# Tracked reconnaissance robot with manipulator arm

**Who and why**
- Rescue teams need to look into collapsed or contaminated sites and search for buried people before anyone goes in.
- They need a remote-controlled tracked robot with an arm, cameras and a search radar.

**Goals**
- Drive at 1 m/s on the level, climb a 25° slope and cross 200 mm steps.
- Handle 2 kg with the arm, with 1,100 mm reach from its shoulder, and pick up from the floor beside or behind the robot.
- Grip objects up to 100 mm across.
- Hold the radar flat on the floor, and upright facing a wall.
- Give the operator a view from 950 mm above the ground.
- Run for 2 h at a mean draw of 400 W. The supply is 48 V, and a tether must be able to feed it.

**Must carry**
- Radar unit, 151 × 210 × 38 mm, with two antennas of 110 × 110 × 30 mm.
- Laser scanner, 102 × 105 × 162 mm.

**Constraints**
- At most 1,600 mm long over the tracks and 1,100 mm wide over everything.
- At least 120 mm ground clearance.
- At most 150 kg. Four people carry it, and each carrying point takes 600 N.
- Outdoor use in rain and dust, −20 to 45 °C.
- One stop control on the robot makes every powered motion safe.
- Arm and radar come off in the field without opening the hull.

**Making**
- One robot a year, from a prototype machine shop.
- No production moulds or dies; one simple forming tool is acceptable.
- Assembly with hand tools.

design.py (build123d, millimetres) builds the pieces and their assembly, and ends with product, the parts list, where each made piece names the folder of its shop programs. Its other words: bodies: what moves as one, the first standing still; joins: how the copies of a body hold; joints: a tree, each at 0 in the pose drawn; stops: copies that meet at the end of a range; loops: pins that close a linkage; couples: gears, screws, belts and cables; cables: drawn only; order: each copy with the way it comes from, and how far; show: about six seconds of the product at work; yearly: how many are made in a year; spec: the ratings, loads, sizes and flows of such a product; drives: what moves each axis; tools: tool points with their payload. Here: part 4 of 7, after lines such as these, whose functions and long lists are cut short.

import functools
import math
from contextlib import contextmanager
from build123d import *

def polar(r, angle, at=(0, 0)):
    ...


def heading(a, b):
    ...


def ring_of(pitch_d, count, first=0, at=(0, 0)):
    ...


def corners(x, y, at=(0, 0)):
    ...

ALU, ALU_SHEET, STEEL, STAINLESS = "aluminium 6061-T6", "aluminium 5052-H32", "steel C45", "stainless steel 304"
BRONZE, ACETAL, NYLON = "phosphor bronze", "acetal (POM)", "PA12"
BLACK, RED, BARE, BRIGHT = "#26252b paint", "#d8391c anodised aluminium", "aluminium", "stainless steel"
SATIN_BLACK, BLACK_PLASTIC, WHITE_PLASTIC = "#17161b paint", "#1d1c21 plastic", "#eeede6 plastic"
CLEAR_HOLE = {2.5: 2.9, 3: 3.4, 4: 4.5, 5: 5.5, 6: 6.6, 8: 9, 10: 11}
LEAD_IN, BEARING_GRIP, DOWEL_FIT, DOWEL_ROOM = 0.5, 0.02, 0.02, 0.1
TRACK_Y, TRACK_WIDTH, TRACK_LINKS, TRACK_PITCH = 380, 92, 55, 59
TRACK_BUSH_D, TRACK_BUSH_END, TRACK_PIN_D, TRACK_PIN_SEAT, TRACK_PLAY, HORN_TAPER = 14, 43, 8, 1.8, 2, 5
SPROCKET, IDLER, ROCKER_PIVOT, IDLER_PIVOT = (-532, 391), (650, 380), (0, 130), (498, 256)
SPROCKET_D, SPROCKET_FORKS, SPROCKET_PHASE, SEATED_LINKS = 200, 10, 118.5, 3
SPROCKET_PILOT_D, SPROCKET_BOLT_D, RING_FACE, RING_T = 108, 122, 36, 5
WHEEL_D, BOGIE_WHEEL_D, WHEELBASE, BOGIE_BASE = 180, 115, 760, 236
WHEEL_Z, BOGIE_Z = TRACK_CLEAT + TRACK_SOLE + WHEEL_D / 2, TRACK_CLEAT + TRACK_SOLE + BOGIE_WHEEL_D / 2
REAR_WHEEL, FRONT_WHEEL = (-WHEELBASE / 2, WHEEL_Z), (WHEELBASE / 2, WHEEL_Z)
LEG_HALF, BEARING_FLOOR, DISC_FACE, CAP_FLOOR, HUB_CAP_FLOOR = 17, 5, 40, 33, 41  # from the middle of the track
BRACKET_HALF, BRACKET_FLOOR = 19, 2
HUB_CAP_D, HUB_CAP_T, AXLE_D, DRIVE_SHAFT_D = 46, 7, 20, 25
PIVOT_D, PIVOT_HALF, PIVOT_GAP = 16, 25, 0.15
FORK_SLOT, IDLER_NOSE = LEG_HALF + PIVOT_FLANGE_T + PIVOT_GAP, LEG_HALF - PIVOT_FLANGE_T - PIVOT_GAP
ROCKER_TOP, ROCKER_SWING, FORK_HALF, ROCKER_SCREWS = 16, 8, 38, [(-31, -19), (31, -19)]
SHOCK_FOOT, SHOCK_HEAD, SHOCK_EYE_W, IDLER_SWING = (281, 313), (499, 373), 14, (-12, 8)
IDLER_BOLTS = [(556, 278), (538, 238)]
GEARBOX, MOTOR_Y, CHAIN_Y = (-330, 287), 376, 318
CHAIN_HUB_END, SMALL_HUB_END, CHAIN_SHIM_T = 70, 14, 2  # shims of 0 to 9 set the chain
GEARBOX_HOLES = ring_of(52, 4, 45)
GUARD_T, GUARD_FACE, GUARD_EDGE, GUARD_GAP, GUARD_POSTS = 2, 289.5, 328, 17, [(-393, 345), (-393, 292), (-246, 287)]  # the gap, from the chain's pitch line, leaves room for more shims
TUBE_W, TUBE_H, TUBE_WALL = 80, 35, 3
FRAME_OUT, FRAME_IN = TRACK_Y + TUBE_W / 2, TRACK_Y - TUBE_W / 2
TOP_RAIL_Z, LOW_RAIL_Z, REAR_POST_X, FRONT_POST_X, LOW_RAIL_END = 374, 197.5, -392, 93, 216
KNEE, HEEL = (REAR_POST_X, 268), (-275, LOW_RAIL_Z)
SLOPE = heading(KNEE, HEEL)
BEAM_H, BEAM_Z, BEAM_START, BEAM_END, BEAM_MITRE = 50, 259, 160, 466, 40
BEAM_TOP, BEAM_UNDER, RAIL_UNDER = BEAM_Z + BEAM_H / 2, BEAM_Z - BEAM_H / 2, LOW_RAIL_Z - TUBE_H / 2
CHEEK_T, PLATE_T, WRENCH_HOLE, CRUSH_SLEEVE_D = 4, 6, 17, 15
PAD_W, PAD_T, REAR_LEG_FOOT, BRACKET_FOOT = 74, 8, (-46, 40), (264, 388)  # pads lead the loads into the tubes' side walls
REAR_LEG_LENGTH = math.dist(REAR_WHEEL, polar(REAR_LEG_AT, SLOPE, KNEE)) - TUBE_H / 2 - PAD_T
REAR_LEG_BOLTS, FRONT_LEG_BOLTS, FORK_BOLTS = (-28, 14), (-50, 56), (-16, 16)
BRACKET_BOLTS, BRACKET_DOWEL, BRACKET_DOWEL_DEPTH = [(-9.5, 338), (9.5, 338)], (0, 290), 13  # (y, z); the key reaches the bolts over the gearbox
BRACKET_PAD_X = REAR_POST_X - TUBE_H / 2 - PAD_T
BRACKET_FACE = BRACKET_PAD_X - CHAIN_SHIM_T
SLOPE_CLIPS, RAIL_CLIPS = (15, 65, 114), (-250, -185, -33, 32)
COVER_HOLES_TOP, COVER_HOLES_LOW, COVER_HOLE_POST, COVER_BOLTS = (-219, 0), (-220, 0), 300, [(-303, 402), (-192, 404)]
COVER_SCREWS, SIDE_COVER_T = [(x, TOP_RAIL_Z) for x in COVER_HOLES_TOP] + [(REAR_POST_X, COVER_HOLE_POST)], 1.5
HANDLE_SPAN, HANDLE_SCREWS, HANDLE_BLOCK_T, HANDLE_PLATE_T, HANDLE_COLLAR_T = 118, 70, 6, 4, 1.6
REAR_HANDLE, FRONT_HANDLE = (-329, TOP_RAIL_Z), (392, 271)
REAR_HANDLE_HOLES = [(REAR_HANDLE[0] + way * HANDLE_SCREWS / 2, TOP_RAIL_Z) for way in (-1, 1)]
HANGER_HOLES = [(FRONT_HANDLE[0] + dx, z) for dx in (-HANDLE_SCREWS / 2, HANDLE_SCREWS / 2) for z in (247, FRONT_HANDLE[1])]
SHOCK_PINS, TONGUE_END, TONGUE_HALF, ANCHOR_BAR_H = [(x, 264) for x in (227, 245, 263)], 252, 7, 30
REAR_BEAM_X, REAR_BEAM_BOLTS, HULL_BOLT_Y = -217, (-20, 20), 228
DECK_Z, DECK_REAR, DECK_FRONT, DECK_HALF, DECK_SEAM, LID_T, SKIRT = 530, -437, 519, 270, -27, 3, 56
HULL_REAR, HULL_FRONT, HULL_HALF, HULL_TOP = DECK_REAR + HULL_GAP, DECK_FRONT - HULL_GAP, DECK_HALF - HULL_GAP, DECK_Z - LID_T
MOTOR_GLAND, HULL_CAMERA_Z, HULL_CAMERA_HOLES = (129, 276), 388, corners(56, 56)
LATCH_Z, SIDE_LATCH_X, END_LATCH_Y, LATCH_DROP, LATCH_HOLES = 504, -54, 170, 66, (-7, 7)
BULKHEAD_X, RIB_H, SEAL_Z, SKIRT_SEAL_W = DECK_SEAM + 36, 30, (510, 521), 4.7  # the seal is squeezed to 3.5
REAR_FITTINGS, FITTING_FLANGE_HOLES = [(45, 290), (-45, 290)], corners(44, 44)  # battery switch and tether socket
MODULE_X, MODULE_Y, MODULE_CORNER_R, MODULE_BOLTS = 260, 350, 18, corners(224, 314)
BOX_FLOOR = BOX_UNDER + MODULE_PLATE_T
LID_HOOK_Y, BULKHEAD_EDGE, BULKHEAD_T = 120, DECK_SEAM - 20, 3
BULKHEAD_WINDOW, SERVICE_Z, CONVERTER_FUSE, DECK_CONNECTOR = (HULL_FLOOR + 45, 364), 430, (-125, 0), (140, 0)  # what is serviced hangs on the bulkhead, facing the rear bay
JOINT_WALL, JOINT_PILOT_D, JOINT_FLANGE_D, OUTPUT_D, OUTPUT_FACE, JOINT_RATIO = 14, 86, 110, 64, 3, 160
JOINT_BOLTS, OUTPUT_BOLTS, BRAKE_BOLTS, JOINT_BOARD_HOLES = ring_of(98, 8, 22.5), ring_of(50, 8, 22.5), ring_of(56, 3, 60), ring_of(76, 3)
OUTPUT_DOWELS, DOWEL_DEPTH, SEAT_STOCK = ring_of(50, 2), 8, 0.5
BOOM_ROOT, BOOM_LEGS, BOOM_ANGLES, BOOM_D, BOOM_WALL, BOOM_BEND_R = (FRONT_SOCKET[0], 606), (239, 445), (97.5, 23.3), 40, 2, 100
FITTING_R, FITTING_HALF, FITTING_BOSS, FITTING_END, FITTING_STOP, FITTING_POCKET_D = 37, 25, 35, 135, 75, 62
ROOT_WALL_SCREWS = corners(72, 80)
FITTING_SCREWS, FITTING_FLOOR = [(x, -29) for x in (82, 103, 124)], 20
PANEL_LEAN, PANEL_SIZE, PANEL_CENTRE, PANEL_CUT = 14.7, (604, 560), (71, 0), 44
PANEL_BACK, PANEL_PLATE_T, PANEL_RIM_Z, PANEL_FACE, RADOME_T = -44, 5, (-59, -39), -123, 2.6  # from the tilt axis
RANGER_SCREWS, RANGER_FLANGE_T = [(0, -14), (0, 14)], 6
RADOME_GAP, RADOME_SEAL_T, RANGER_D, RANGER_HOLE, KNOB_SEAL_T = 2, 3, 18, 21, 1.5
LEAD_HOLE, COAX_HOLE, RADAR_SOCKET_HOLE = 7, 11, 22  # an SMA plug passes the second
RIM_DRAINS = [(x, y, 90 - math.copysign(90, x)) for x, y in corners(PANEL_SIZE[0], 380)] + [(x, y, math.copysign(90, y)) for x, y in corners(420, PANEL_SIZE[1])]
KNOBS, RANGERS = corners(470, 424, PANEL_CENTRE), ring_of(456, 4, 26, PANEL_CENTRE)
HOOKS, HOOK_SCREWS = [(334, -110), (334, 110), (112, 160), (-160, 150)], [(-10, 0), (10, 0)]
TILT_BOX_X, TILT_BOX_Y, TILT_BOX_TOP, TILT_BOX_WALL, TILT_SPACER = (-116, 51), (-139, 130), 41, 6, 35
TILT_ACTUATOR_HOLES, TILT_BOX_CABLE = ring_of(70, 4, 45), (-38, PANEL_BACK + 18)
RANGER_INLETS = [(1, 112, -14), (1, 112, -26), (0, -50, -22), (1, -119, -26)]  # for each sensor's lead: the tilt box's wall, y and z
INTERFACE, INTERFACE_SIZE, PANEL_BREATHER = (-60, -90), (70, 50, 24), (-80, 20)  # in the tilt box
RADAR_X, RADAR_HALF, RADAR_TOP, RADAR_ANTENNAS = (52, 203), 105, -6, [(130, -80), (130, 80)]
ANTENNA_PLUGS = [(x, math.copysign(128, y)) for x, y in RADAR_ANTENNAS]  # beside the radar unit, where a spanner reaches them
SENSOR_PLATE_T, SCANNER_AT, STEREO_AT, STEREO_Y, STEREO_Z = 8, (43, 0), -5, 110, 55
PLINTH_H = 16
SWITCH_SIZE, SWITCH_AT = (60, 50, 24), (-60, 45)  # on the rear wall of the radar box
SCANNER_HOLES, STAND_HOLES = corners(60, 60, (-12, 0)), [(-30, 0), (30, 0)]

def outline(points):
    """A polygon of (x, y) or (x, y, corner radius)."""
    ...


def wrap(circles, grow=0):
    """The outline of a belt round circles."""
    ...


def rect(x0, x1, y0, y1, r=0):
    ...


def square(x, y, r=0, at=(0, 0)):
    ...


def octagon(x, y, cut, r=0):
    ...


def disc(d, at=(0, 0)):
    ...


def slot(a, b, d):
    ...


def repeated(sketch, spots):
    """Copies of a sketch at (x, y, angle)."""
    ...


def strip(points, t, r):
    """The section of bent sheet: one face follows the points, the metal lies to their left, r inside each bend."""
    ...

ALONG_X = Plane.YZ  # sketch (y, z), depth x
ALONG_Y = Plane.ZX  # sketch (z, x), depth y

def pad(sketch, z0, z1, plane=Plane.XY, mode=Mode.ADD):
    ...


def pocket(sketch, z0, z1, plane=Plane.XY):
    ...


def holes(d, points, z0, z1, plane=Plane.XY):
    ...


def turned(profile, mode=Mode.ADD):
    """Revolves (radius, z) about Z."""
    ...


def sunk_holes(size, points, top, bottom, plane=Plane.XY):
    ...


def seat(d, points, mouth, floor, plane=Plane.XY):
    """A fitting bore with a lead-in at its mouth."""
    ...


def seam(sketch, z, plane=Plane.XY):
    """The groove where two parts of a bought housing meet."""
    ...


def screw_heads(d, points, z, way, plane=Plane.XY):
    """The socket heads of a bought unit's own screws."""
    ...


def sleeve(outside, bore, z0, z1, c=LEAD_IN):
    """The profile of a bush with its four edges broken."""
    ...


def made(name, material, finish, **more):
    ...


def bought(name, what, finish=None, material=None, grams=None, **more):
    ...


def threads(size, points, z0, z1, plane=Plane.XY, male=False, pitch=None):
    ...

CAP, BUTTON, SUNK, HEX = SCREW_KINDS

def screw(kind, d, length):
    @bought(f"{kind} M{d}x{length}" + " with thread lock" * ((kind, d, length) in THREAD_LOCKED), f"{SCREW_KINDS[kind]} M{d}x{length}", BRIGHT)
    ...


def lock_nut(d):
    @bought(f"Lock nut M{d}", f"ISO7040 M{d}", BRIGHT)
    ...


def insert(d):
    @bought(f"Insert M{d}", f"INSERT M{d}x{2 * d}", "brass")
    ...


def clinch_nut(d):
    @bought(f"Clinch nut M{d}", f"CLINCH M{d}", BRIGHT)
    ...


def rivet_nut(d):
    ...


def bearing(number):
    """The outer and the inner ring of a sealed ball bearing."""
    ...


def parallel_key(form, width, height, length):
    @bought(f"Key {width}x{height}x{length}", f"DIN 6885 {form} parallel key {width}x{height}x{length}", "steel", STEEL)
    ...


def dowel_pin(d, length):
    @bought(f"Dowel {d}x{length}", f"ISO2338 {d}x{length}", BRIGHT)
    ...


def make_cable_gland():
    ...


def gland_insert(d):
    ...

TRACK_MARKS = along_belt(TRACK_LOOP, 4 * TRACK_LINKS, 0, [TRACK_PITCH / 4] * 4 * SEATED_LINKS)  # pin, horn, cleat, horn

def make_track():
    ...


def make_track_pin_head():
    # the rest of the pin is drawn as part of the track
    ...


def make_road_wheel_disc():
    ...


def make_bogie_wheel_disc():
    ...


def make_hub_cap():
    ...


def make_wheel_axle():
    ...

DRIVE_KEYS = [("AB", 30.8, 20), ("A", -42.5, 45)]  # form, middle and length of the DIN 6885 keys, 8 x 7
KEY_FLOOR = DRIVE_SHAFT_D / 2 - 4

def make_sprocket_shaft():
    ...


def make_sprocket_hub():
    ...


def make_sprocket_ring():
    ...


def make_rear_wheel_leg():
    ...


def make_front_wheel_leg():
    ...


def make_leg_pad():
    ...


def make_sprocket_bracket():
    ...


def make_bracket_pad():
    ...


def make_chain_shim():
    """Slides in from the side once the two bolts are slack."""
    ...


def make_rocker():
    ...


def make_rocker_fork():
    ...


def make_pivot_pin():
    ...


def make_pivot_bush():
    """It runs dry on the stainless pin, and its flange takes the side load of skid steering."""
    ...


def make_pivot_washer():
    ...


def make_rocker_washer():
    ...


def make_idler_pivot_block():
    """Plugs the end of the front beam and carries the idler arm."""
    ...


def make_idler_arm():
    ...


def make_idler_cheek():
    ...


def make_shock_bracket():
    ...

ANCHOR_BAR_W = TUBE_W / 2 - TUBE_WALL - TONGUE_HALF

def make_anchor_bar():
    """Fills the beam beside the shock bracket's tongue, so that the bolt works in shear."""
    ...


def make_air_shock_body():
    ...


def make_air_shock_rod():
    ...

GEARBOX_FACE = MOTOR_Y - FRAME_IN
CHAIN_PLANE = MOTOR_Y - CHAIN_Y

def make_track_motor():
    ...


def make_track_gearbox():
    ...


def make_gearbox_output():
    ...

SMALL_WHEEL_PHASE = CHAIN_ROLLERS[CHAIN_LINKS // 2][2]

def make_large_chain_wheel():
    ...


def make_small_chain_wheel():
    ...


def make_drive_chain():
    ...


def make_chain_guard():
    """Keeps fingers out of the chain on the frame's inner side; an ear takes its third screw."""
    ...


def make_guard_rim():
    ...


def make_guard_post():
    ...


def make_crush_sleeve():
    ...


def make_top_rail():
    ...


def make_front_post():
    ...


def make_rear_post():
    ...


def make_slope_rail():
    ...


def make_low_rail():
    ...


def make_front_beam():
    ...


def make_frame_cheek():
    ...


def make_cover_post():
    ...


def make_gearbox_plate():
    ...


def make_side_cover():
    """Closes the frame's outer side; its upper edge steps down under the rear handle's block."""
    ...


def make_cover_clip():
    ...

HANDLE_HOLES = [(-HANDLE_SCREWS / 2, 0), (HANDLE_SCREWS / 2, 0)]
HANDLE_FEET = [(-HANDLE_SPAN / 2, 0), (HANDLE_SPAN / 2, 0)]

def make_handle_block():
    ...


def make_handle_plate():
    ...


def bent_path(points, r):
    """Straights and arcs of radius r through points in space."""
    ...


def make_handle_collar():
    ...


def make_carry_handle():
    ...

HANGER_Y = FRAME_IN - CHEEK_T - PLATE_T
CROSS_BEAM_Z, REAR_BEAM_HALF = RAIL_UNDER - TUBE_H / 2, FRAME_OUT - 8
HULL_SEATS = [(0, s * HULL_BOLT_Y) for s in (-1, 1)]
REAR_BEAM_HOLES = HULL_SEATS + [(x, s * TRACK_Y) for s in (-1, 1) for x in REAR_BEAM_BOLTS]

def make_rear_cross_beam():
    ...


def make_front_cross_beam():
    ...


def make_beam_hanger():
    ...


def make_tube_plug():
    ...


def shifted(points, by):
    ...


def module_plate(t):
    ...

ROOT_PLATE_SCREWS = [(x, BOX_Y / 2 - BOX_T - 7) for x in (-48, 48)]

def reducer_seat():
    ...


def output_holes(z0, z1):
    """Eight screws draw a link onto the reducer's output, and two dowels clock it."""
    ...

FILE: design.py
@bought("Camera socket", "panel socket M12, 8 poles, with plug", BLACK_PLASTIC, "PA6-GF30", 25, threads=threads(12, [(0, 0)], 0, -8, male=True, pitch=1))
def make_camera_socket():
    with BuildPart() as p:
        pad(square(36, 34, 4), 0, 4)
        turned([(0, -8), (6, -8), (6, 0), (13, 0), (13, 10), (9, 12), (9, 18), (0, 18)])
    return p.part


# ================================================================ radar boom; in a fitting X runs along the tube and Z toward the drive
BOOM_KNEE = polar(BOOM_LEGS[0], BOOM_ANGLES[0])
BOOM_TIP = polar(BOOM_LEGS[1], BOOM_ANGLES[1], BOOM_KNEE)
BOOM_PATH = [polar(FITTING_STOP, BOOM_ANGLES[0]), BOOM_KNEE, polar(-FITTING_STOP, BOOM_ANGLES[1], BOOM_TIP)]
BOOM_DOWN = round(math.degrees(math.asin(-(BOOM_ROOT[1] + PANEL_FACE) / math.hypot(*BOOM_TIP))) - heading((0, 0), BOOM_TIP), 2)  # the level panel lies on the floor


@made("Root plate", ALU, BARE)
def make_root_plate():
    floor = BOOM_ROOT[1] - BOX_FLOOR
    with BuildPart() as p:
        pad(outline([(-60, floor), (-60, -55, 30), (60, -55, 30), (60, floor)]), -JOINT_WALL, 0)
        reducer_seat()
        holes(6, [(-JOINT_WALL / 2, x) for x, _ in ROOT_PLATE_SCREWS], floor - 16, floor, ALONG_Y)
        holes(5, ROOT_WALL_SCREWS, -JOINT_WALL, 0)
    return p.part


@bought("Ethernet switch", "Ethernet switch, 5 ports, that feeds 12 V and 24 V over its cables; self-adhesive", "grey paint", ALU, 90)
def make_ethernet_switch():
    with BuildPart() as p:
        pad(square(*SWITCH_SIZE[:2], 3), 0, SWITCH_SIZE[2])
    return p.part


@made("Boom fitting", ALU, BLACK)
def make_boom_fitting():
    h, neck = FITTING_HALF, FITTING_R + 5
    with BuildPart() as p:
        pad(wrap([(0, 0, FITTING_R), (neck + 2, 2 - FITTING_R, 2), (neck + 2, h - 2, 2)]) - rect(neck, FITTING_END, -2 * h, 2 * h), -h, h)
        pad(wrap([(0, 0, h), (4 - FITTING_R, 6, 4), (4 - FITTING_R, -6, 4)]), neck, FITTING_END, ALONG_X)
        pad(disc(OUTPUT_D - 1), h, FITTING_BOSS)
        seat(FITTING_POCKET_D, [(0, 0)], -h, FITTING_FLOOR)
        pocket(rect(-2 * FITTING_R, -FITTING_POCKET_D / 2 - 1.5, -h, h), -h, 1.5 - h)  # for prising the cap off
        output_holes(0, FITTING_BOSS)
        holes(16, [(0, 0)], 0, FITTING_BOSS)
        seat(BOOM_D + 0.1, [(0, 0)], FITTING_END, FITTING_STOP, ALONG_X)
        holes(22, [(0, 0)], 20, FITTING_STOP, ALONG_X)
        pocket(slot((0, FITTING_STOP + 3), (0, FITTING_END + 4), 4.2), -40, -19, ALONG_Y)
        holes(5, FITTING_SCREWS, -h, 0)
        holes(CLEAR_HOLE[5], FITTING_SCREWS, 0, h)
        holes(9.5, FITTING_SCREWS, 6, h)
    return p.part


@bought("Fitting cap", "ribbed sealing plug for a 62 mm bore, head 70", BLACK_PLASTIC, "TPE")
def make_fitting_cap():
    """Its two soft ribs go in under the thumb, and a screwdriver in the fitting's notch lifts it out."""
    r = FITTING_POCKET_D / 2
    ribs = [q for z in (-3, -7) for q in ((r - 1.5, z), (r + 0.7, z), (r + 0.7, z - 0.5), (r - 1.5, z - 1.5))]
    with BuildPart() as p:
        turned([(0, 3), (r + 3, 3), (r + 4, 2), (r + 4, 0), (r - 1.5, 0), *ribs, (r - 4, -9), (r - 4, 0), (0, 0)])
    return p.part


@made("Boom tube", STAINLESS, BRIGHT)
def make_boom_tube():
    with BuildPart() as p:
        path = bent_path(BOOM_PATH, BOOM_BEND_R)
        sweep(Plane(origin=(*BOOM_PATH[0], 0), z_dir=(*polar(1, BOOM_ANGLES[0]), 0)) * (disc(BOOM_D) - disc(BOOM_D - 2 * BOOM_WALL)), path)
    return p.part


@made("Tilt spacer", ALU, BLACK)
def make_tilt_spacer():
    with BuildPart() as p:
        turned(sleeve(OUTPUT_D - 1, 18, 0, TILT_SPACER))
        output_holes(0, TILT_SPACER)
    return p.part


# ================================================================ radar panel; X up the panel, Z out of its back
PANEL_DRIVE = "hollow-shaft servo actuator 48 V 100 W, strain wave size 17, 120:1, with a brake that holds 60 N m at the output, absolute encoder and driver"
PANEL_INSIDE = PANEL_BACK - PANEL_PLATE_T
TILT_BOX_INNER_END = TILT_BOX_Y[1] - 10
TILT_BOX_HOLES = [(x + way * TILT_BOX_WALL / 2, y) for x, way in zip(TILT_BOX_X, (1, -1)) for y in (-128, -68, -8, 52, 112)]
RADAR_HOLES = corners(136, 180, (sum(RADAR_X) / 2, 0))
INTERFACE_HOLES = shifted([(-25, 0), (25, 0)], INTERFACE)
RANGER_HOLES = [q for at in RANGERS for q in shifted(RANGER_SCREWS, at)]


@bought("Panel actuator", PANEL_DRIVE, SATIN_BLACK, ALU, 900, threads=threads(4, TILT_ACTUATOR_HOLES, 0, -10))
def make_panel_actuator():
    with BuildPart() as p:
        turned([(30.1, 0), (39, 0), (39, -44), (35, -46), (35, -96), (8.1, -96), (8.1, -10), (30.1, -10)])
        holes(4, TILT_ACTUATOR_HOLES, -10, 0)
    return p.part


@bought("Panel actuator output", PANEL_DRIVE, "steel", STEEL, 300, threads=threads(6, OUTPUT_BOLTS[1::2], 13, 0))
def make_panel_actuator_output():
    with BuildPart() as p:
        turned([(6.5, 13), (30, 13), (30, -9.9), (8, -9.9), (8, -96), (6.5, -96)])
        holes(6, OUTPUT_BOLTS[1::2], 0, 13)
        holes(6 + DOWEL_FIT, OUTPUT_DOWELS, 13 - DOWEL_DEPTH, 13)
    return p.part


def panel_outline(inset):
    return Pos(*PANEL_CENTRE) * octagon(PANEL_SIZE[0] - 2 * inset, PANEL_SIZE[1] - 2 * inset, PANEL_CUT - inset * (2 - math.sqrt(2)), 44 - inset)


@made("Panel rim", "ABS", "#3a383f plastic")
def make_panel_rim():
    with BuildPart() as p:
        pad(panel_outline(0) - panel_outline(13), *PANEL_RIM_Z)
        pocket(panel_outline(6), PANEL_RIM_Z[0], PANEL_BACK)
        pocket(Pos(*PANEL_CENTRE) * repeated(rect(-22, -2.5, -12, 12, 6.2), RIM_DRAINS), PANEL_RIM_Z[0], PANEL_BACK + 3)  # rain runs off under the lip, outside the radome
    return p.part


@made("Panel plate", "ABS", BLACK_PLASTIC)
def make_panel_plate():
    with BuildPart() as p:
        pad(panel_outline(6.3), PANEL_INSIDE, PANEL_BACK)
        holes(CLEAR_HOLE[8], KNOBS, PANEL_INSIDE, PANEL_BACK)
        holes(LEAD_HOLE, [*RANGERS, PANEL_BREATHER], PANEL_INSIDE, PANEL_BACK)
        holes(CLEAR_HOLE[3], RANGER_HOLES, PANEL_INSIDE, PANEL_BACK)
        holes(COAX_HOLE, ANTENNA_PLUGS, PANEL_INSIDE, PANEL_BACK)
        sunk_holes(3, TILT_BOX_HOLES, PANEL_INSIDE, PANEL_BACK)
        sunk_holes(4, RADAR_HOLES + INTERFACE_HOLES + [q for at in HOOKS for q in shifted(HOOK_SCREWS, at)], PANEL_INSIDE, PANEL_BACK)
    return p.part


def radome_form(inset, top):
    """The shell's skin, so far under its outside, with 4 degrees of draft."""
    face, lean = PANEL_FACE + inset, math.tan(math.radians(4))
    with BuildPart() as p:
        loft([Plane.XY.offset(z) * panel_outline(7 + inset + (PANEL_INSIDE - z) * lean) for z in (top, face)], ruled=True)
        fillet(p.edges().group_by(Axis.Z)[0], 11 - inset)
    return p.part


@made("Radome", "PETG", "clear")
def make_radome():
    with BuildPart() as p:
        add(radome_form(0, PANEL_INSIDE - RADOME_GAP))
        add(radome_form(RADOME_T, PANEL_BACK), mode=Mode.SUBTRACT)
        holes(RANGER_HOLE, RANGERS, PANEL_FACE, PANEL_FACE + 2 * RADOME_T)
    return p.part


@made("Radome seal", "foam", "black rubber")
def make_radome_seal():
    """The knobs draw the radome's edge into it, as far as the posts let them."""
    with BuildPart() as p:
        pad(panel_outline(6.5) - panel_outline(13), PANEL_INSIDE - RADOME_SEAL_T, PANEL_INSIDE)
    return p.part


@bought("Sensor seal", "sealing grommet for an 18 mm sensor in a 21 mm hole", "black rubber", "rubber EPDM")
def make_sensor_seal():
    bore, r = RANGER_D / 2 - 0.2, RANGER_HOLE / 2 + 0.15
    with BuildPart() as p:
        turned([(bore + 1, 2), (r + 2.5, 2), (r + 2.5, 0), (r, 0), (r, -RADOME_T), (bore, -RADOME_T), (bore, 0.5)])
    return p.part


@bought("Knob seal", "rubber sealing washer 8 x 20 x 1.5", "black rubber", "rubber EPDM")
def make_knob_seal():
    with BuildPart() as p:
        pad(disc(20) - disc(8), 0, KNOB_SEAL_T)
    return p.part


@made("Radome post", "PETG", "clear")
def make_radome_post():
    with BuildPart() as p:
        pad(disc(30), PANEL_FACE + RADOME_T, PANEL_INSIDE)
        pocket(disc(8), PANEL_INSIDE - 25, PANEL_INSIDE)
    return p.part


@made("Panel foam", "foam", "#6f82d6 plastic")
def make_panel_foam():
    with BuildPart() as p:
        pad(panel_outline(16), -20, 0)
        holes(32, KNOBS, -20, 0)
        for at in RANGERS:
            pocket(slot(*shifted(RANGER_SCREWS, at), 20), -20, 0)
        for at in RADAR_HOLES + TILT_BOX_HOLES + INTERFACE_HOLES + [PANEL_BREATHER]:
            pocket(square(15, 15, 3, at), -20, 0)  # for the screwdriver and the breather
        for at in RADAR_ANTENNAS:
            pocket(square(112, 112, 6, at), -20, 0)
    return p.part


@bought("Radar antenna", "ultra-wideband planar antenna 110 x 110 with a coaxial tail and SMA plug", "green", "FR4", 110)
def make_radar_antenna():
    with BuildPart() as p:
        pad(square(110, 110, 6), -30, 0)
    return p.part


@bought("Range sensor", "ultrasonic range sensor 24 V, 18 mm, with flange and potted lead", BLACK_PLASTIC, "PBT-GF30", 30, threads=threads(3, RANGER_SCREWS, 0, -RANGER_FLANGE_T))
def make_range_sensor():
    with BuildPart() as p:
        pad(disc(RANGER_D), PANEL_FACE + 1 - PANEL_INSIDE, 0)
        pad(slot(*RANGER_SCREWS, 10), -RANGER_FLANGE_T, 0)
        holes(3, RANGER_SCREWS, -RANGER_FLANGE_T, 0)
    return p.part


@bought("Panel knob", "flat bar knob 52 with M8 stud", BLACK_PLASTIC, "PA6", 25, threads=threads(8, [(0, 0)], 0, -25, male=True))
def make_panel_knob():
    with BuildPart() as p:
        turned([(0, -25), (4, -25), (4, 0.8 * KNOB_SEAL_T), (12, 0.8 * KNOB_SEAL_T), (12, 0), (26, 0), (26, 4), (24, 6), (0, 6)])
        pad(outline([(-24, 5), (24, 5), (20, 18, 6), (-20, 18, 6)]), -3, 3, ALONG_X)
    return p.part


@made("Parking hook", NYLON, BLACK_PLASTIC)
def make_parking_hook():
    with BuildPart() as p:
        pad(outline([(-18, 0), (18, 0), (18, 13, 3), (8, 16, 8), (12, 36, 3), (3, 36, 3), (-4, 16, 8), (-18, 13, 3)]), -13, 13, Plane.XZ)
        holes(5, HOOK_SCREWS, 0, 10)
    return p.part


@made("Tilt drive box", ALU, BLACK)
def make_tilt_drive_box():
    (x0, x1), (y0, y1), w = TILT_BOX_X, TILT_BOX_Y, TILT_BOX_WALL
    with BuildPart() as p:
        pad(rect(x0, x1, y0, y1, 4), PANEL_BACK, TILT_BOX_TOP)
        pocket(rect(x0 + w, x1 - w, y0 + w, TILT_BOX_INNER_END, 6.2), PANEL_BACK, TILT_BOX_TOP)
        holes(3, TILT_BOX_HOLES, PANEL_BACK, PANEL_BACK + 9)
        holes(3, TILT_BOX_HOLES, TILT_BOX_TOP - 9, TILT_BOX_TOP)
        holes(61, [(0, 0)], TILT_BOX_INNER_END, y1, ALONG_Y)
        sunk_holes(4, TILT_ACTUATOR_HOLES, y1, TILT_BOX_INNER_END, ALONG_Y)
        holes(50, [(0, (x0 + x1) / 2 + dx) for dx in (-31, 31)], y0, y0 + 2, ALONG_Y)
        holes(RADAR_SOCKET_HOLE, [TILT_BOX_CABLE], x1 - w, x1, ALONG_X)
        for wall, y, z in RANGER_INLETS:
            holes(LEAD_HOLE, [(y, z)], 0, TILT_BOX_X[wall], ALONG_X)
    return p.part


@made("Tilt box lid", ALU, BLACK)
def make_tilt_box_lid():
    with BuildPart() as p:
        pad(rect(TILT_BOX_X[0] - 1, TILT_BOX_X[1] + 1, *TILT_BOX_Y, 4), 0, 2)
        holes(CLEAR_HOLE[3], TILT_BOX_HOLES, 0, 2)
    return p.part


RADAR_SOCKET_X = RADAR_X[0] - 12


@bought("Radar unit", "ultra-wideband bioradar unit 12 V 10 W with Ethernet, on one M12 socket", BLACK, ALU, 850,
        threads=threads(4, RADAR_HOLES, PANEL_BACK, PANEL_BACK + 10) + threads(12, [TILT_BOX_CABLE], RADAR_SOCKET_X, RADAR_SOCKET_X + 10, ALONG_X, pitch=1))
def make_radar_unit():
    """Its socket reaches into the tilt box, where it is plugged with the box's lid off."""
    middle = (PANEL_BACK + RADAR_TOP) / 2
    with BuildPart() as p:
        pad(rect(*RADAR_X, -RADAR_HALF, RADAR_HALF, 4), PANEL_BACK, RADAR_TOP)
        chamfer(p.edges().group_by(Axis.Z)[-1], 1.5)
        for way in (1, -1):
            pocket(slot((way * 26, middle), (way * 86, middle), 18), RADAR_X[1] - 2, RADAR_X[1], ALONG_X)
        screw_heads(7, [(0, middle)], RADAR_X[1], 1, ALONG_X)
        pad(disc(RADAR_SOCKET_HOLE - 2.7, TILT_BOX_CABLE), RADAR_SOCKET_X, RADAR_X[0], ALONG_X)
        holes(12, [TILT_BOX_CABLE], RADAR_SOCKET_X, RADAR_SOCKET_X + 10, ALONG_X)
        holes(4, RADAR_HOLES, PANEL_BACK, PANEL_BACK + 10)
    return p.part


RADAR_PLUG_LENGTH = 44


@bought("Radar plug", "field-wireable plug M12, 8 poles, keyed", BLACK_PLASTIC, "PA6-GF30", 25, threads=threads(12, [(0, 0)], 0, -8, male=True, pitch=1))
def make_radar_plug():
    with BuildPart() as p:
        turned([(0, -8), (6, -8), (6, 0), (9, 0), (9, 12), (8, 13), (8, RADAR_PLUG_LENGTH - 8), (5, RADAR_PLUG_LENGTH), (0, RADAR_PLUG_LENGTH)])
    return p.part


@bought("Sensor interface", "CAN input module 48 V, four analogue inputs, each with a short-circuit proof sensor supply of 24 V 100 mA", "grey plastic", "PA6", 90,
        threads=threads(4, INTERFACE_HOLES, PANEL_BACK, PANEL_BACK + 10))
def make_sensor_interface():
    x, y, h = INTERFACE_SIZE
    with BuildPart() as p:
        pad(square(x, y, 3, INTERFACE), PANEL_BACK, PANEL_BACK + h)
        holes(4, INTERFACE_HOLES, PANEL_BACK, PANEL_BACK + 10)
    return p.part


# ================================================================ sensor module; heights from the plate's top
SCANNER = "planar laser scanner LMS111, 24 V 8 W, 270 degrees"
STEREO_STANDS = [(STEREO_AT, s * STEREO_Y) for s in (-1, 1)]
SENSOR_GLAND = (-92, 0)


@made("Sensor plate", ALU, "#e4e3dc paint")
def make_sensor_plate():
    with BuildPart() as p:
        module_plate(SENSOR_PLATE_T)
        holes(CLEAR_HOLE[8], MODULE_BOLTS, 0, SENSOR_PLATE_T)
        holes(CLEAR_HOLE[5], shifted(SCANNER_HOLES, SCANNER_AT), 0, SENSOR_PLATE_T)
        holes(5, [q for at in STEREO_STANDS for q in shifted(STAND_HOLES, at)], 0, SENSOR_PLATE_T)
        holes(16, [SENSOR_GLAND], 0, SENSOR_PLATE_T)
    return p.part


@bought("Scanner body", SCANNER, "#ecebe4 paint", ALU, 850, threads=threads(5, SCANNER_HOLES, 0, 12))
def make_scanner_body():
    plan = outline([(-52, -51, 6), (53, -51, 50), (53, 51, 50), (-52, 51, 6)])
    with BuildPart() as p:
        pad(plan, 0, 102)
        seam(plan, 78)
        pocket(rect(-17, 17, 42, 72, 4), 49.5, 54, ALONG_X)  # display
        for way in (1, -1):
            pocket(square(11, 11, 2, (88, 24)), way * 42, way * 52, ALONG_Y)
            screw_heads(6, [(88, 24)], way * 42, way, ALONG_Y)
        pad(rect(-72, -51, -36, 36, 4), 4, 84)  # plug housing
        screw_heads(6, corners(56, 64, (0, 44)), -72, -1, ALONG_X)
        holes(5, SCANNER_HOLES, 0, 12)
    return p.part

@bought("Scanner window", SCANNER, BLACK_PLASTIC, "PC", 250)
def make_scanner_window():
    with BuildPart() as p:
        turned([(0, 102), (51, 102), (50, 107), (35, 110), (48, 143), (51, 144), (51, 159), (48, 162), (34, 162), (33, 161), (30, 161), (29, 162), (2, 162), (0, 161)])
    return p.part


@made("Scanner plinth", ALU, "#e4e3dc paint")
def make_scanner_plinth():
    with BuildPart() as p:
        pad(outline([(-52, -50, 6), (52, -50, 49), (52, 50, 49), (-52, 50, 6)]) - square(44, 84, 14, (-12, 0)), 0, PLINTH_H)
        holes(CLEAR_HOLE[5], SCANNER_HOLES, 0, PLINTH_H)
    return p.part


@made("Camera stand", ALU_SHEET, BARE)
def make_camera_stand():
    with BuildPart() as p:
        pad(strip([(14, STEREO_Z), (-24, STEREO_Z), (-24, 0), (14, 0)], 3, 3), -49, 49, ALONG_X)
        holes(CLEAR_HOLE[5], STAND_HOLES, 0, STEREO_Z)
        pocket(rect(20, 35, -16, 16, 4), -25, -20, ALONG_Y)
    return p.part


@bought("Stereo camera", "Ethernet camera 12 V 3 W in a sealed housing", "#ecebe4 paint", ALU, 420, threads=threads(5, STAND_HOLES, 0, 9))
def make_stereo_camera():
    with BuildPart() as p:
        pad(rect(-26, 26, 0, 52, 5), -80, 64, ALONG_X)
        pad(disc(44, (0, 26)), 64, 82, ALONG_X)
        pad(disc(48, (0, 26)), 82, 92, ALONG_X)
        pad(disc(20, (0, 26)), -90, -80, ALONG_X)
        for x in (-56, 58):
            seam(rect(-26, 26, 0, 52, 5), x, ALONG_X)
        for x in (68, 72, 76):
            seam(disc(44, (0, 26)), x, ALONG_X)
        screw_heads(5, corners(41, 41, (0, 26)), 64, 1, ALONG_X)
        holes(38, [(0, 26)], 89, 92, ALONG_X)
        holes(5, STAND_HOLES, 0, 9)
    return p.part


# ================================================================ where each copy sits, on which body, and when it goes in
places, bodies, joins, order = {}, {"hull": []}, [], []
joints, couples, loops, stops, drives, cables = [], [], [], [], [], []
bench = [order]
carrier = ["hull"]
UP, DOWN, AHEAD, BACK, LEFT, RIGHT = (0, 0, 1), (0, 0, -1), (1, 0, 0), (-1, 0, 0), (0, 1, 0), (0, -1, 0)
FLIP = Rot(180, 0, 0)


def point(at, p=(0, 0, 0)):
    return [round(v, 3) for v in (at * Pos(*p)).position]


def direction(at, way=UP):
    return [round(v, 6) for v in (at * Pos(*way)).position - at.position]


def copy_of(make, at, body=None):
    places.setdefault(make.piece, []).append(at)
    name = f"{make.piece}-{len(places[make.piece])}"
    bodies.setdefault(body or carrier[-1], []).append(name)
    return name


def fit(make, at, way=UP, travel=60, body=None, path=None, **held):
    """Puts one copy in, from way in its own axes. held: the join, and the copy or copies that it is made to."""
    name = copy_of(make, at, body)
    bench[-1].append({"put": [name], "path": [direction(at, move) for move in path]} if path else {"put": [name], "from": direction(at, way), "travel": travel})
    for how, others in held.items():
        joins.extend([name, other, how] for other in ([others] if isinstance(others, str) else others))
    return name


def fit_all(make, spots, way=UP, travel=60):
    """Puts several copies in at one step."""
    names = [copy_of(make, at) for at in spots]
    bench[-1].append({"put": names, "from": direction(spots[0], way), "travel": travel})
    return names


def fit_unit(parts, way, travel=60):
    """Puts in the parts (piece, place, body) of one bought unit together; way is in the first one's axes."""
    names = [copy_of(*part) for part in parts]
    bench[-1].append({"put": names, "from": direction(parts[0][1], way), "travel": travel})
    return names


def on_face(at, points, z, way=1):
    return [at * Pos(x, y, z) * (FLIP if way < 0 else Pos()) for x, y in points]


def fasten(kind, d, length, at, points=((0, 0),), z=0, way=1, deep=0):
    """Screws whose heads bear at z and look along way, so deep below the outside."""
    return fit_all(screw(kind, d, length), on_face(at, points, z, way), travel=length + deep + 2)


def nuts(d, at, points, z, way=-1, side=None):
    return fit_all(lock_nut(d), on_face(at, points, z, way), side or UP, 70 if side else 2 * d)


def inserts(d, at, points, z, way, plastic):
    joins.extend([name, plastic, "press"] for name in fit_all(insert(d), on_face(at, points, z, way), travel=3 * d))


def clinch_nuts(d, at, points, z, way, sheet):
    joins.extend([name, sheet, "press"] for name in fit_all(clinch_nut(d), on_face(at, points, z, way), travel=6))


def rivet_nuts(d, at, points, z, way, wall):
    joins.extend([name, wall, "crimp"] for name in fit_all(rivet_nut(d), on_face(at, points, z, way), travel=20))


def dowels(d, length, at, points, z, way, holder, how="press"):
    """With their inner ends at z; in a bought unit they are set with retaining compound, which spares its bearing."""
    joins.extend([name, holder, how] for name in fit_all(dowel_pin(d, length), on_face(at, points, z, way), travel=20))


def gland(at, d):
    fit(gland_insert(d), at, travel=15, press=fit(make_cable_gland, at))


def fit_bearing(number, at, housing, shaft_body):
    outer, inner = fit_unit([(ring, at, body) for ring, body in zip(bearing(number), (None, shaft_body))], UP, 90)
    joins.append([outer, housing, "press"])
    return inner


@contextmanager
def aside(name, way=None, travel=None, **moves):
    """What is fitted inside this block is built on the bench, and then goes in as one: straight, or by the turn and path in moves."""
    bench.append([])
    yield
    steps = bench.pop()
    bench[-1] += [{"group": name, "steps": steps}, {"put": [f"@{name}"], **(moves or {"from": list(way), "travel": travel})}]


@contextmanager
def moving(body):
    carrier.append(body)
    yield
    carrier.pop()


def joint(name, on, at, axis, kind="hinge", **more):
    joints.append({"name": name, "type": kind, "on": on, "moves": name, "at": point(at), "axis": list(axis), **more})


def cable(d, finish, *runs):
    """runs: (body, frame, points) in turn. Between two points in line with an axis of their frame the cable lies straight."""
    stations = [(body, at, Vector(p), (at * Pos(*p)).position) for body, at, points in runs for p in points]
    legs = [((b[3] - a[3]).normalized(), a[1] is b[1] and sum(abs(v) > 0.01 for v in b[2] - a[2]) == 1) for a, b in zip(stations, stations[1:])]
    through = []
    for k, (body, at, p, _) in enumerate(stations):
        near = legs[max(k - 1, 0):k + 1]
        way = sum([way for way, straight in near if straight] or [way for way, _ in near], Vector()).normalized()
        through.append([body, point(at, p), [round(v, 4) for v in way]])
    cables.append({"d": d, "finish": finish, "through": through})


# ---------------------------------------------------------------- track modules; s is -1 on the right, 1 on the left
ROBOT = Location()
SIDE_VIEW = Location(Plane.XZ)


def side_view(y, at=(0, 0), turn=0):
    """X and Y of a piece lie as x and z of the robot; its Z looks to the right."""
    return Pos(at[0], y, at[1]) * SIDE_VIEW * Rot(0, 0, turn)


def facing(way, y, at, turn=0):
    """Z of a piece looks along y, to the left (1) or right (-1)."""
    return Pos(at[0], y, at[1]) * Rot(0, -turn, 0) * Rot(-90 * way, 0, 0)


def hub_cap(at):
    fit(make_hub_cap, at)
    fasten(SUNK, 10, 25, at, z=HUB_CAP_T)


def wheel_station(name, s, centre, housing, make_disc):
    """A live axle in two bearings, with a disc and a cap on each end."""
    ends = [facing(way, s * TRACK_Y, centre) for way in (s, -s)]
    ring = fit_bearing("6004", ends[0] * Pos(0, 0, BEARING_FLOOR), housing, name)
    axle = fit(make_wheel_axle, ends[1], travel=80, body=name, press=ring)
    joins.append([fit_bearing("6004", ends[1] * Pos(0, 0, BEARING_FLOOR), housing, name), axle, "press"])
    joint(name, carrier[-1], ends[0], LEFT)
    with moving(name):
        wheel = [fit(make_disc, end) for end in ends]
        for end in ends:
            hub_cap(end * Pos(0, 0, CAP_FLOOR))
    return wheel


def pivot_bushes(s, centre, half, eye):
    for way in (s, -s):
        fit(make_pivot_bush, facing(way, s * TRACK_Y, centre) * Pos(0, 0, half), press=eye)


def pivot_pin(s, centre, make_washer):
    ends = [facing(way, s * TRACK_Y, centre) for way in (s, -s)]
    fit(make_pivot_pin, ends[0])
    for end in ends:
        fit(make_washer, end * Pos(0, 0, PIVOT_HALF))
        fasten(CAP, 8, 16, end, z=PIVOT_HALF + 3)


def cross_bolts(s, points, half, length, kind=BUTTON):
    at = side_view(s * TRACK_Y)
    fasten(kind, 8, length, at, points, -s * half, -s)
    nuts(8, at, points, s * half, s)


def crush_sleeves(tube_copy, x, points, way):
    """Let in from the face that is clamped, and welded flush."""
    joins.extend([name, tube_copy, "weld"] for name in fit_all(make_crush_sleeve, on_face(Pos(x, 0, 0), points, RAIL_UNDER, way), travel=TUBE_H))


def track_frame(s, side):
    y, inward, outward = s * TRACK_Y, (0, 0, s), (0, 0, -s)
    top_corner = (REAR_POST_X, TOP_RAIL_Z)
    low = fit(make_low_rail, side_view(y, HEEL))
    crush_sleeves(low, REAR_BEAM_X, [(x, y) for x in REAR_BEAM_BOLTS], -1)
    slope = fit(make_slope_rail, side_view(y, KNEE, SLOPE), travel=90, weld=low)
    rear = fit(make_rear_post, side_view(y, top_corner, -90), travel=90, weld=slope)
    front = fit(make_front_post, side_view(y, (FRONT_POST_X, TOP_RAIL_Z), -90), travel=90, weld=low)
    top = fit(make_top_rail, side_view(y, top_corner), travel=90, weld=[rear, front])
    fit(make_leg_pad, side_view(y, REAR_WHEEL, SLOPE) * Pos(0, REAR_LEG_LENGTH, 0) * Rot(-90, 0, 0), DOWN, 30, weld=slope)
    fit(make_bracket_pad, Pos(BRACKET_PAD_X, y, 0) * Location(ALONG_X), DOWN, 30, weld=rear)
    fit(make_gearbox_plate, side_view(s * (FRAME_IN - PLATE_T / 2)), inward, weld=[top, rear, slope, low])
    outer = fit(make_frame_cheek, side_view(s * (FRAME_OUT + CHEEK_T / 2)), outward, weld=low)
    with aside(f"{side} front beam", (0, -s, 0), 90):
        beam = fit(make_front_beam, side_view(y, (BEAM_START, BEAM_Z)))
        for way in (1, -1):
            fit(make_anchor_bar, side_view(y + way * (TONGUE_HALF + ANCHOR_BAR_W / 2)), AHEAD, 260, weld=beam)
        rivet_nuts(6, side_view(y), HANGER_HOLES[:2], s * TUBE_W / 2, s, beam)
        rivet_nuts(6, side_view(y), HANGER_HOLES[1:2], -s * TUBE_W / 2, -s, beam)
    joins.append([beam, outer, "weld"])
    fit(make_frame_cheek, side_view(s * (FRAME_IN - CHEEK_T / 2)), inward, weld=[low, beam])
    fit(make_cover_post, side_view(s * (FRAME_OUT - 9)), LEFT, weld=beam)
    for d, points, rail in ((6, REAR_HANDLE_HOLES, top), (4, [polar(x, SLOPE, KNEE) for x in SLOPE_CLIPS], slope), (4, [(x, LOW_RAIL_Z) for x in RAIL_CLIPS], low), (4, COVER_SCREWS[:2], top), (4, COVER_SCREWS[2:], rear)):
        rivet_nuts(d, side_view(y), points, -s * TUBE_W / 2, -s, rail)


def track_module(s, side):
    y, frame, inward, outward = s * TRACK_Y, side_view(s * TRACK_Y), (0, 0, s), (0, 0, -s)
    wheels = {}
    track_frame(s, side)
    block = fit(make_idler_pivot_block, frame, AHEAD, 70)
    pivot_bushes(s, IDLER_PIVOT, IDLER_NOSE, block)

    def bolts_from_inside(at, xs, wall, length=25):
        for x in xs:
            fasten(CAP, 10, length, at * Pos(x, wall, 0) * Rot(-90, 0, 0), deep=BEAM_H)
    for name, make, at, centre, under, xs, length in ((f"{side} rear wheel", make_rear_wheel_leg, side_view(y, REAR_WHEEL, SLOPE), REAR_WHEEL, REAR_LEG_LENGTH + PAD_T, REAR_LEG_BOLTS, 35),
                                                      (f"{side} front wheel", make_front_wheel_leg, side_view(y, FRONT_WHEEL), FRONT_WHEEL, BEAM_UNDER - WHEEL_Z, FRONT_LEG_BOLTS[:1], 25)):
        leg = fit(make, at, RIGHT)
        bolts_from_inside(at, xs, under + TUBE_WALL, length)
        wheels[name] = wheel_station(name, s, centre, leg, make_road_wheel_disc)
    bolts_from_inside(side_view(y, FRONT_WHEEL), FRONT_LEG_BOLTS[1:], BEAM_TOP - WHEEL_Z, 70)

    # bogie
    pivot, rocker_body = side_view(y, ROCKER_PIVOT), f"{side} rocker"
    fork = fit(make_rocker_fork, pivot, RIGHT)
    bolts_from_inside(pivot, FORK_BOLTS, RAIL_UNDER + TUBE_WALL - ROCKER_PIVOT[1], 20)
    with aside(f"{side} bogie", DOWN, 120), moving(rocker_body):
        rocker = fit(make_rocker, pivot)
        pivot_bushes(s, ROCKER_PIVOT, LEG_HALF, rocker)
        for way in (1, -1):
            fasten(BUTTON, 5, 10, pivot, ROCKER_SCREWS, way * LEG_HALF, way)
        for end, way in (("rear", -1), ("front", 1)):
            wheels[f"{side} {end} bogie wheel"] = wheel_station(f"{side} {end} bogie wheel", s, (way * BOGIE_BASE / 2, BOGIE_Z), rocker, make_bogie_wheel_disc)
    pivot_pin(s, ROCKER_PIVOT, make_rocker_washer)
    joint(rocker_body, "hull", pivot, LEFT, range=[-ROCKER_SWING, ROCKER_SWING], holds_by="load")
    stops.extend({"joint": rocker_body, "at": way * ROCKER_SWING, "between": [rocker, fork]} for way in (-1, 1))

    # sprung idler
    arm_body, shock_body, rod_body = f"{side} idler arm", f"{side} shock", f"{side} shock rod"
    with moving(arm_body):
        with aside(f"{side} idler", AHEAD, 120):
            arm = fit(make_idler_arm, frame)
            for way in (1, -1):
                fit(make_idler_cheek, frame * Pos(0, 0, way * (PIVOT_HALF - 4)), (0, 0, way))
            cross_bolts(s, IDLER_BOLTS, PIVOT_HALF, 60)
            wheels[f"{side} idler"] = wheel_station(f"{side} idler", s, IDLER, arm, make_road_wheel_disc)
        pivot_pin(s, IDLER_PIVOT, make_pivot_washer)
    fit(make_shock_bracket, frame, LEFT)
    cross_bolts(s, SHOCK_PINS[-1:], TUBE_W / 2 + CHEEK_T, 100, CAP)
    shock = side_view(y, SHOCK_FOOT, heading(SHOCK_FOOT, SHOCK_HEAD)) * Rot(0, 90, 0)
    can, rod = fit_unit([(make_air_shock_body, shock, shock_body), (make_air_shock_rod, shock, rod_body)], LEFT, 100)
    cross_bolts(s, [SHOCK_FOOT], LEG_HALF, 45)
    with moving(arm_body):
        cross_bolts(s, [SHOCK_HEAD], LEG_HALF, 45)
    # Nothing clamps the arm: the air spring presses its wheel into the track, and the shock's piston ends its swing both ways
    joint(arm_body, "hull", side_view(y, IDLER_PIVOT), RIGHT, range=list(IDLER_SWING), holds_by=[can, rod])
    stops.extend({"joint": arm_body, "at": at, "between": [rod, can]} for at in IDLER_SWING)
    joint(shock_body, "hull", shock, LEFT)
    joint(rod_body, shock_body, shock, direction(shock), "slide")
    loops.append({"between": [rod_body, arm_body], "at": point(side_view(y, SHOCK_HEAD)), "axis": list(LEFT)})

    # sprocket and its drive
    sprocket_body, output_body = f"{side} sprocket", f"{side} gearbox output"
    outer, inner = (facing(way, y, SPROCKET, SPROCKET_PHASE) for way in (s, -s))
    post = Pos(0, y, 0) * Location(ALONG_X)
    fit(make_chain_shim, post * Pos(0, 0, BRACKET_FACE), DOWN)
    with aside(f"{side} sprocket bracket", BACK, 60):
        bracket = fit(make_sprocket_bracket, frame)
        dowels(10, 30, post, [BRACKET_DOWEL], BRACKET_FACE - BRACKET_DOWEL_DEPTH, 1, bracket)
    fasten(CAP, 10, 35, post, BRACKET_BOLTS, REAR_POST_X - TUBE_H / 2 + TUBE_WALL, deep=TUBE_H)
    ring = fit_bearing("6305", inner * Pos(0, 0, BRACKET_FLOOR), bracket, sprocket_body)
    shaft = fit(make_sprocket_shaft, outer, travel=120, body=sprocket_body, press=ring)
    joins.append([fit_bearing("6305", outer * Pos(0, 0, BRACKET_FLOOR), bracket, sprocket_body), shaft, "press"])
    with moving(sprocket_body):
        for form, z, length in DRIVE_KEYS:
            fit(parallel_key(form, 8, 7, length), outer * Pos(0, 0, z) * Location(ALONG_X) * Pos(0, 0, KEY_FLOOR), travel=10)
        rings = []
        for end in (outer, inner):
            fit(make_sprocket_hub, end, travel=80)
            rings.append(fit(make_sprocket_ring, end * Pos(0, 0, RING_FACE)))
            fasten(BUTTON, 6, 16, end, ring_of(SPROCKET_BOLT_D, SPROCKET_FORKS), RING_FACE + RING_T)
        hub_cap(outer * Pos(0, 0, HUB_CAP_FLOOR))
        large = fit(make_large_chain_wheel, inner * Pos(0, 0, TRACK_Y - CHAIN_Y))
        hub_cap(inner * Pos(0, 0, CHAIN_HUB_END))
    joint(sprocket_body, "hull", outer, LEFT)
    gearbox, output = facing(-s, s * MOTOR_Y, GEARBOX), facing(-s, s * MOTOR_Y, GEARBOX, SMALL_WHEEL_PHASE)
    motor, _, stub = fit_unit([(make_track_motor, gearbox, None), (make_track_gearbox, gearbox, None), (make_gearbox_output, output, output_body)], DOWN, 140)
    fasten(CAP, 5, 16, gearbox, GEARBOX_HOLES, GEARBOX_FACE + PLATE_T)
    with moving(output_body):
        small = fit(make_small_chain_wheel, output * Pos(0, 0, CHAIN_PLANE))
        hub_cap(output * Pos(0, 0, CHAIN_PLANE + SMALL_HUB_END))
    joint(output_body, "hull", output, LEFT)
    chain, track = copy_of(make_drive_chain, side_view(s * CHAIN_Y)), copy_of(make_track, frame)
    pins = [copy_of(make_track_pin_head, facing(s, s * (TRACK_Y + TRACK_BUSH_END), mark)) for mark in TRACK_MARKS[::4]]
    bench[-1] += [{"put": [chain], "in_place": "opened"}, {"put": [track], "in_place": "opened"}, {"put": pins, "from": [0, s, 0], "travel": 20}]
    joins.extend([pin, track, "press"] for pin in pins)  # each head is one with its pin, which lies in the rubber
    couples.append({"follows": output_body, "drive": sprocket_body, "between": [small, large], "belt": chain})
    couples.extend({"follows": name, "drive": sprocket_body, "between": [disc, ring], "belt": track} for name, wheel in wheels.items() for disc, ring in zip(wheel, rings))
    drives.append({"joint": sprocket_body, "by": [motor, stub], "rated": 44, "peak": 114, "speed": 720, "brake": True})  # 615 W and 3.39 N m, less a tenth in the gearing

    fasten(HEX, 6, 10, side_view(s * FRAME_IN), COVER_BOLTS, 0, -s)
    fit_all(make_guard_post, [facing(-s, s * (FRAME_IN - PLATE_T), at) for at in GUARD_POSTS])
    with aside(f"{side} chain guard", (0, -s, 0), 60):
        guard = fit(make_chain_guard, side_view(s * (GUARD_FACE + GUARD_T / 2)))
        fit(make_guard_rim, side_view(s * (GUARD_FACE + GUARD_T + GUARD_EDGE) / 2), outward, weld=guard)
    fasten(CAP, 5, 50, side_view(s * GUARD_FACE), GUARD_POSTS, 0, s)


def track_side(s, side):
    """Cover and handles, which go on once the rear beam's nuts are in."""
    outside = FRAME_OUT + SIDE_COVER_T
    fit(make_side_cover, side_view(s * (outside - SIDE_COVER_T / 2)), (0, 0, -s))
    fasten(BUTTON, 4, 12, side_view(s * outside), COVER_SCREWS, 0, -s)
    clips = [(polar(x, SLOPE, KNEE), SLOPE + 90) for x in SLOPE_CLIPS] + [((x, LOW_RAIL_Z), 90 + 35 * (x == RAIL_CLIPS[0])) for x in RAIL_CLIPS]
    spots = [facing(s, s * outside, at, turn) for at, turn in clips]
    fit_all(make_cover_clip, spots)
    fit_all(screw(BUTTON, 4, 16), [at * Pos(0, 0, 4) for at in spots], travel=18)
    for where, at, face, length in (("rear", REAR_HANDLE, FRAME_OUT, 25), ("front", FRONT_HANDLE, FRAME_OUT + CHEEK_T, 30)):
        base = Pos(at[0], s * face, at[1]) * Rot(0, 0, 90 + 90 * s) * SIDE_VIEW
        plate = base * Pos(0, 0, HANDLE_BLOCK_T)
        fit(make_handle_block, base)
        with aside(f"{side} {where} handle", (0, s, 0), 60):
            fit(make_handle_plate, plate)
            fit_all(make_handle_collar, on_face(plate, HANDLE_FEET, HANDLE_PLATE_T))
            fit(make_carry_handle, plate * Pos(0, 0, HANDLE_PLATE_T + HANDLE_COLLAR_T))
            fasten(SUNK, 5, 16, plate, HANDLE_FEET, 0, -1)
        fasten(BUTTON, 6, length, plate, HANDLE_HOLES, HANDLE_PLATE_T)


def cross_beam(x, half):
    return Pos(x, -half, CROSS_BEAM_Z) * Rot(0, 0, 90) * SIDE_VIEW


rear_beam = fit(make_rear_cross_beam, cross_beam(REAR_BEAM_X, REAR_BEAM_HALF))
crush_sleeves(rear_beam, REAR_BEAM_X, REAR_BEAM_HOLES, 1)
for s in (-1, 1):
    fit(make_tube_plug, facing(s, s * REAR_BEAM_HALF, (REAR_BEAM_X, CROSS_BEAM_Z)), press=rear_beam)
for s, side in ((-1, "right"), (1, "left")):
    with aside(f"{side} track module", (0, s, 0), 200):
        track_module(s, side)
    spots = [(REAR_BEAM_X + x, s * TRACK_Y) for x in REAR_BEAM_BOLTS]
    nuts(8, ROBOT, spots, RAIL_UNDER + TUBE_H, 1, side=(0, s, 0))
    fasten(HEX, 8, 80, ROBOT, spots, RAIL_UNDER - TUBE_H, -1)
    track_side(s, side)
with aside("front cross member", DOWN, 200):
    front_cross_beam = fit(make_front_cross_beam, cross_beam(FRONT_HANDLE[0], HANGER_Y))
    crush_sleeves(front_cross_beam, FRONT_HANDLE[0], HULL_SEATS, 1)
    for s in (-1, 1):
        fit(make_beam_hanger, side_view(s * (HANGER_Y + PLATE_T / 2)), (0, 0, -s), weld=front_cross_beam)
for s in (-1, 1):
    fasten(CAP, 6, 25, side_view(s * HANGER_Y), HANGER_HOLES, 0, s)


# ---------------------------------------------------------------- hull
def on_wall(turn, at):
    """Z looks out of a wall that faces turn degrees from ahead; Y is up."""
    return Pos(*at) * Rot(0, 0, turn + 90) * SIDE_VIEW


HULL_ENDS = ((0, HULL_FRONT), (180, HULL_REAR))
HULL_CAMERAS = [on_wall(turn, (x, 0, HULL_CAMERA_Z)) for turn, x in HULL_ENDS]
SERVICE_WALL = on_wall(180, (BULKHEAD_X - BULKHEAD_T, 0, SERVICE_Z))
REAR_FLANGES = [on_wall(180, (HULL_REAR, *at)) for at in REAR_FITTINGS]
SIDE_LATCHES = {s: on_wall(90 * s, (SIDE_LATCH_X, s * DECK_HALF, LATCH_Z)) for s in (-1, 1)}
FRONT_LATCHES, REAR_LATCHES = ([on_wall(turn, (x, s * END_LATCH_Y, LATCH_Z)) for s in (-1, 1)] for turn, x in ((0, DECK_FRONT), (180, DECK_REAR)))
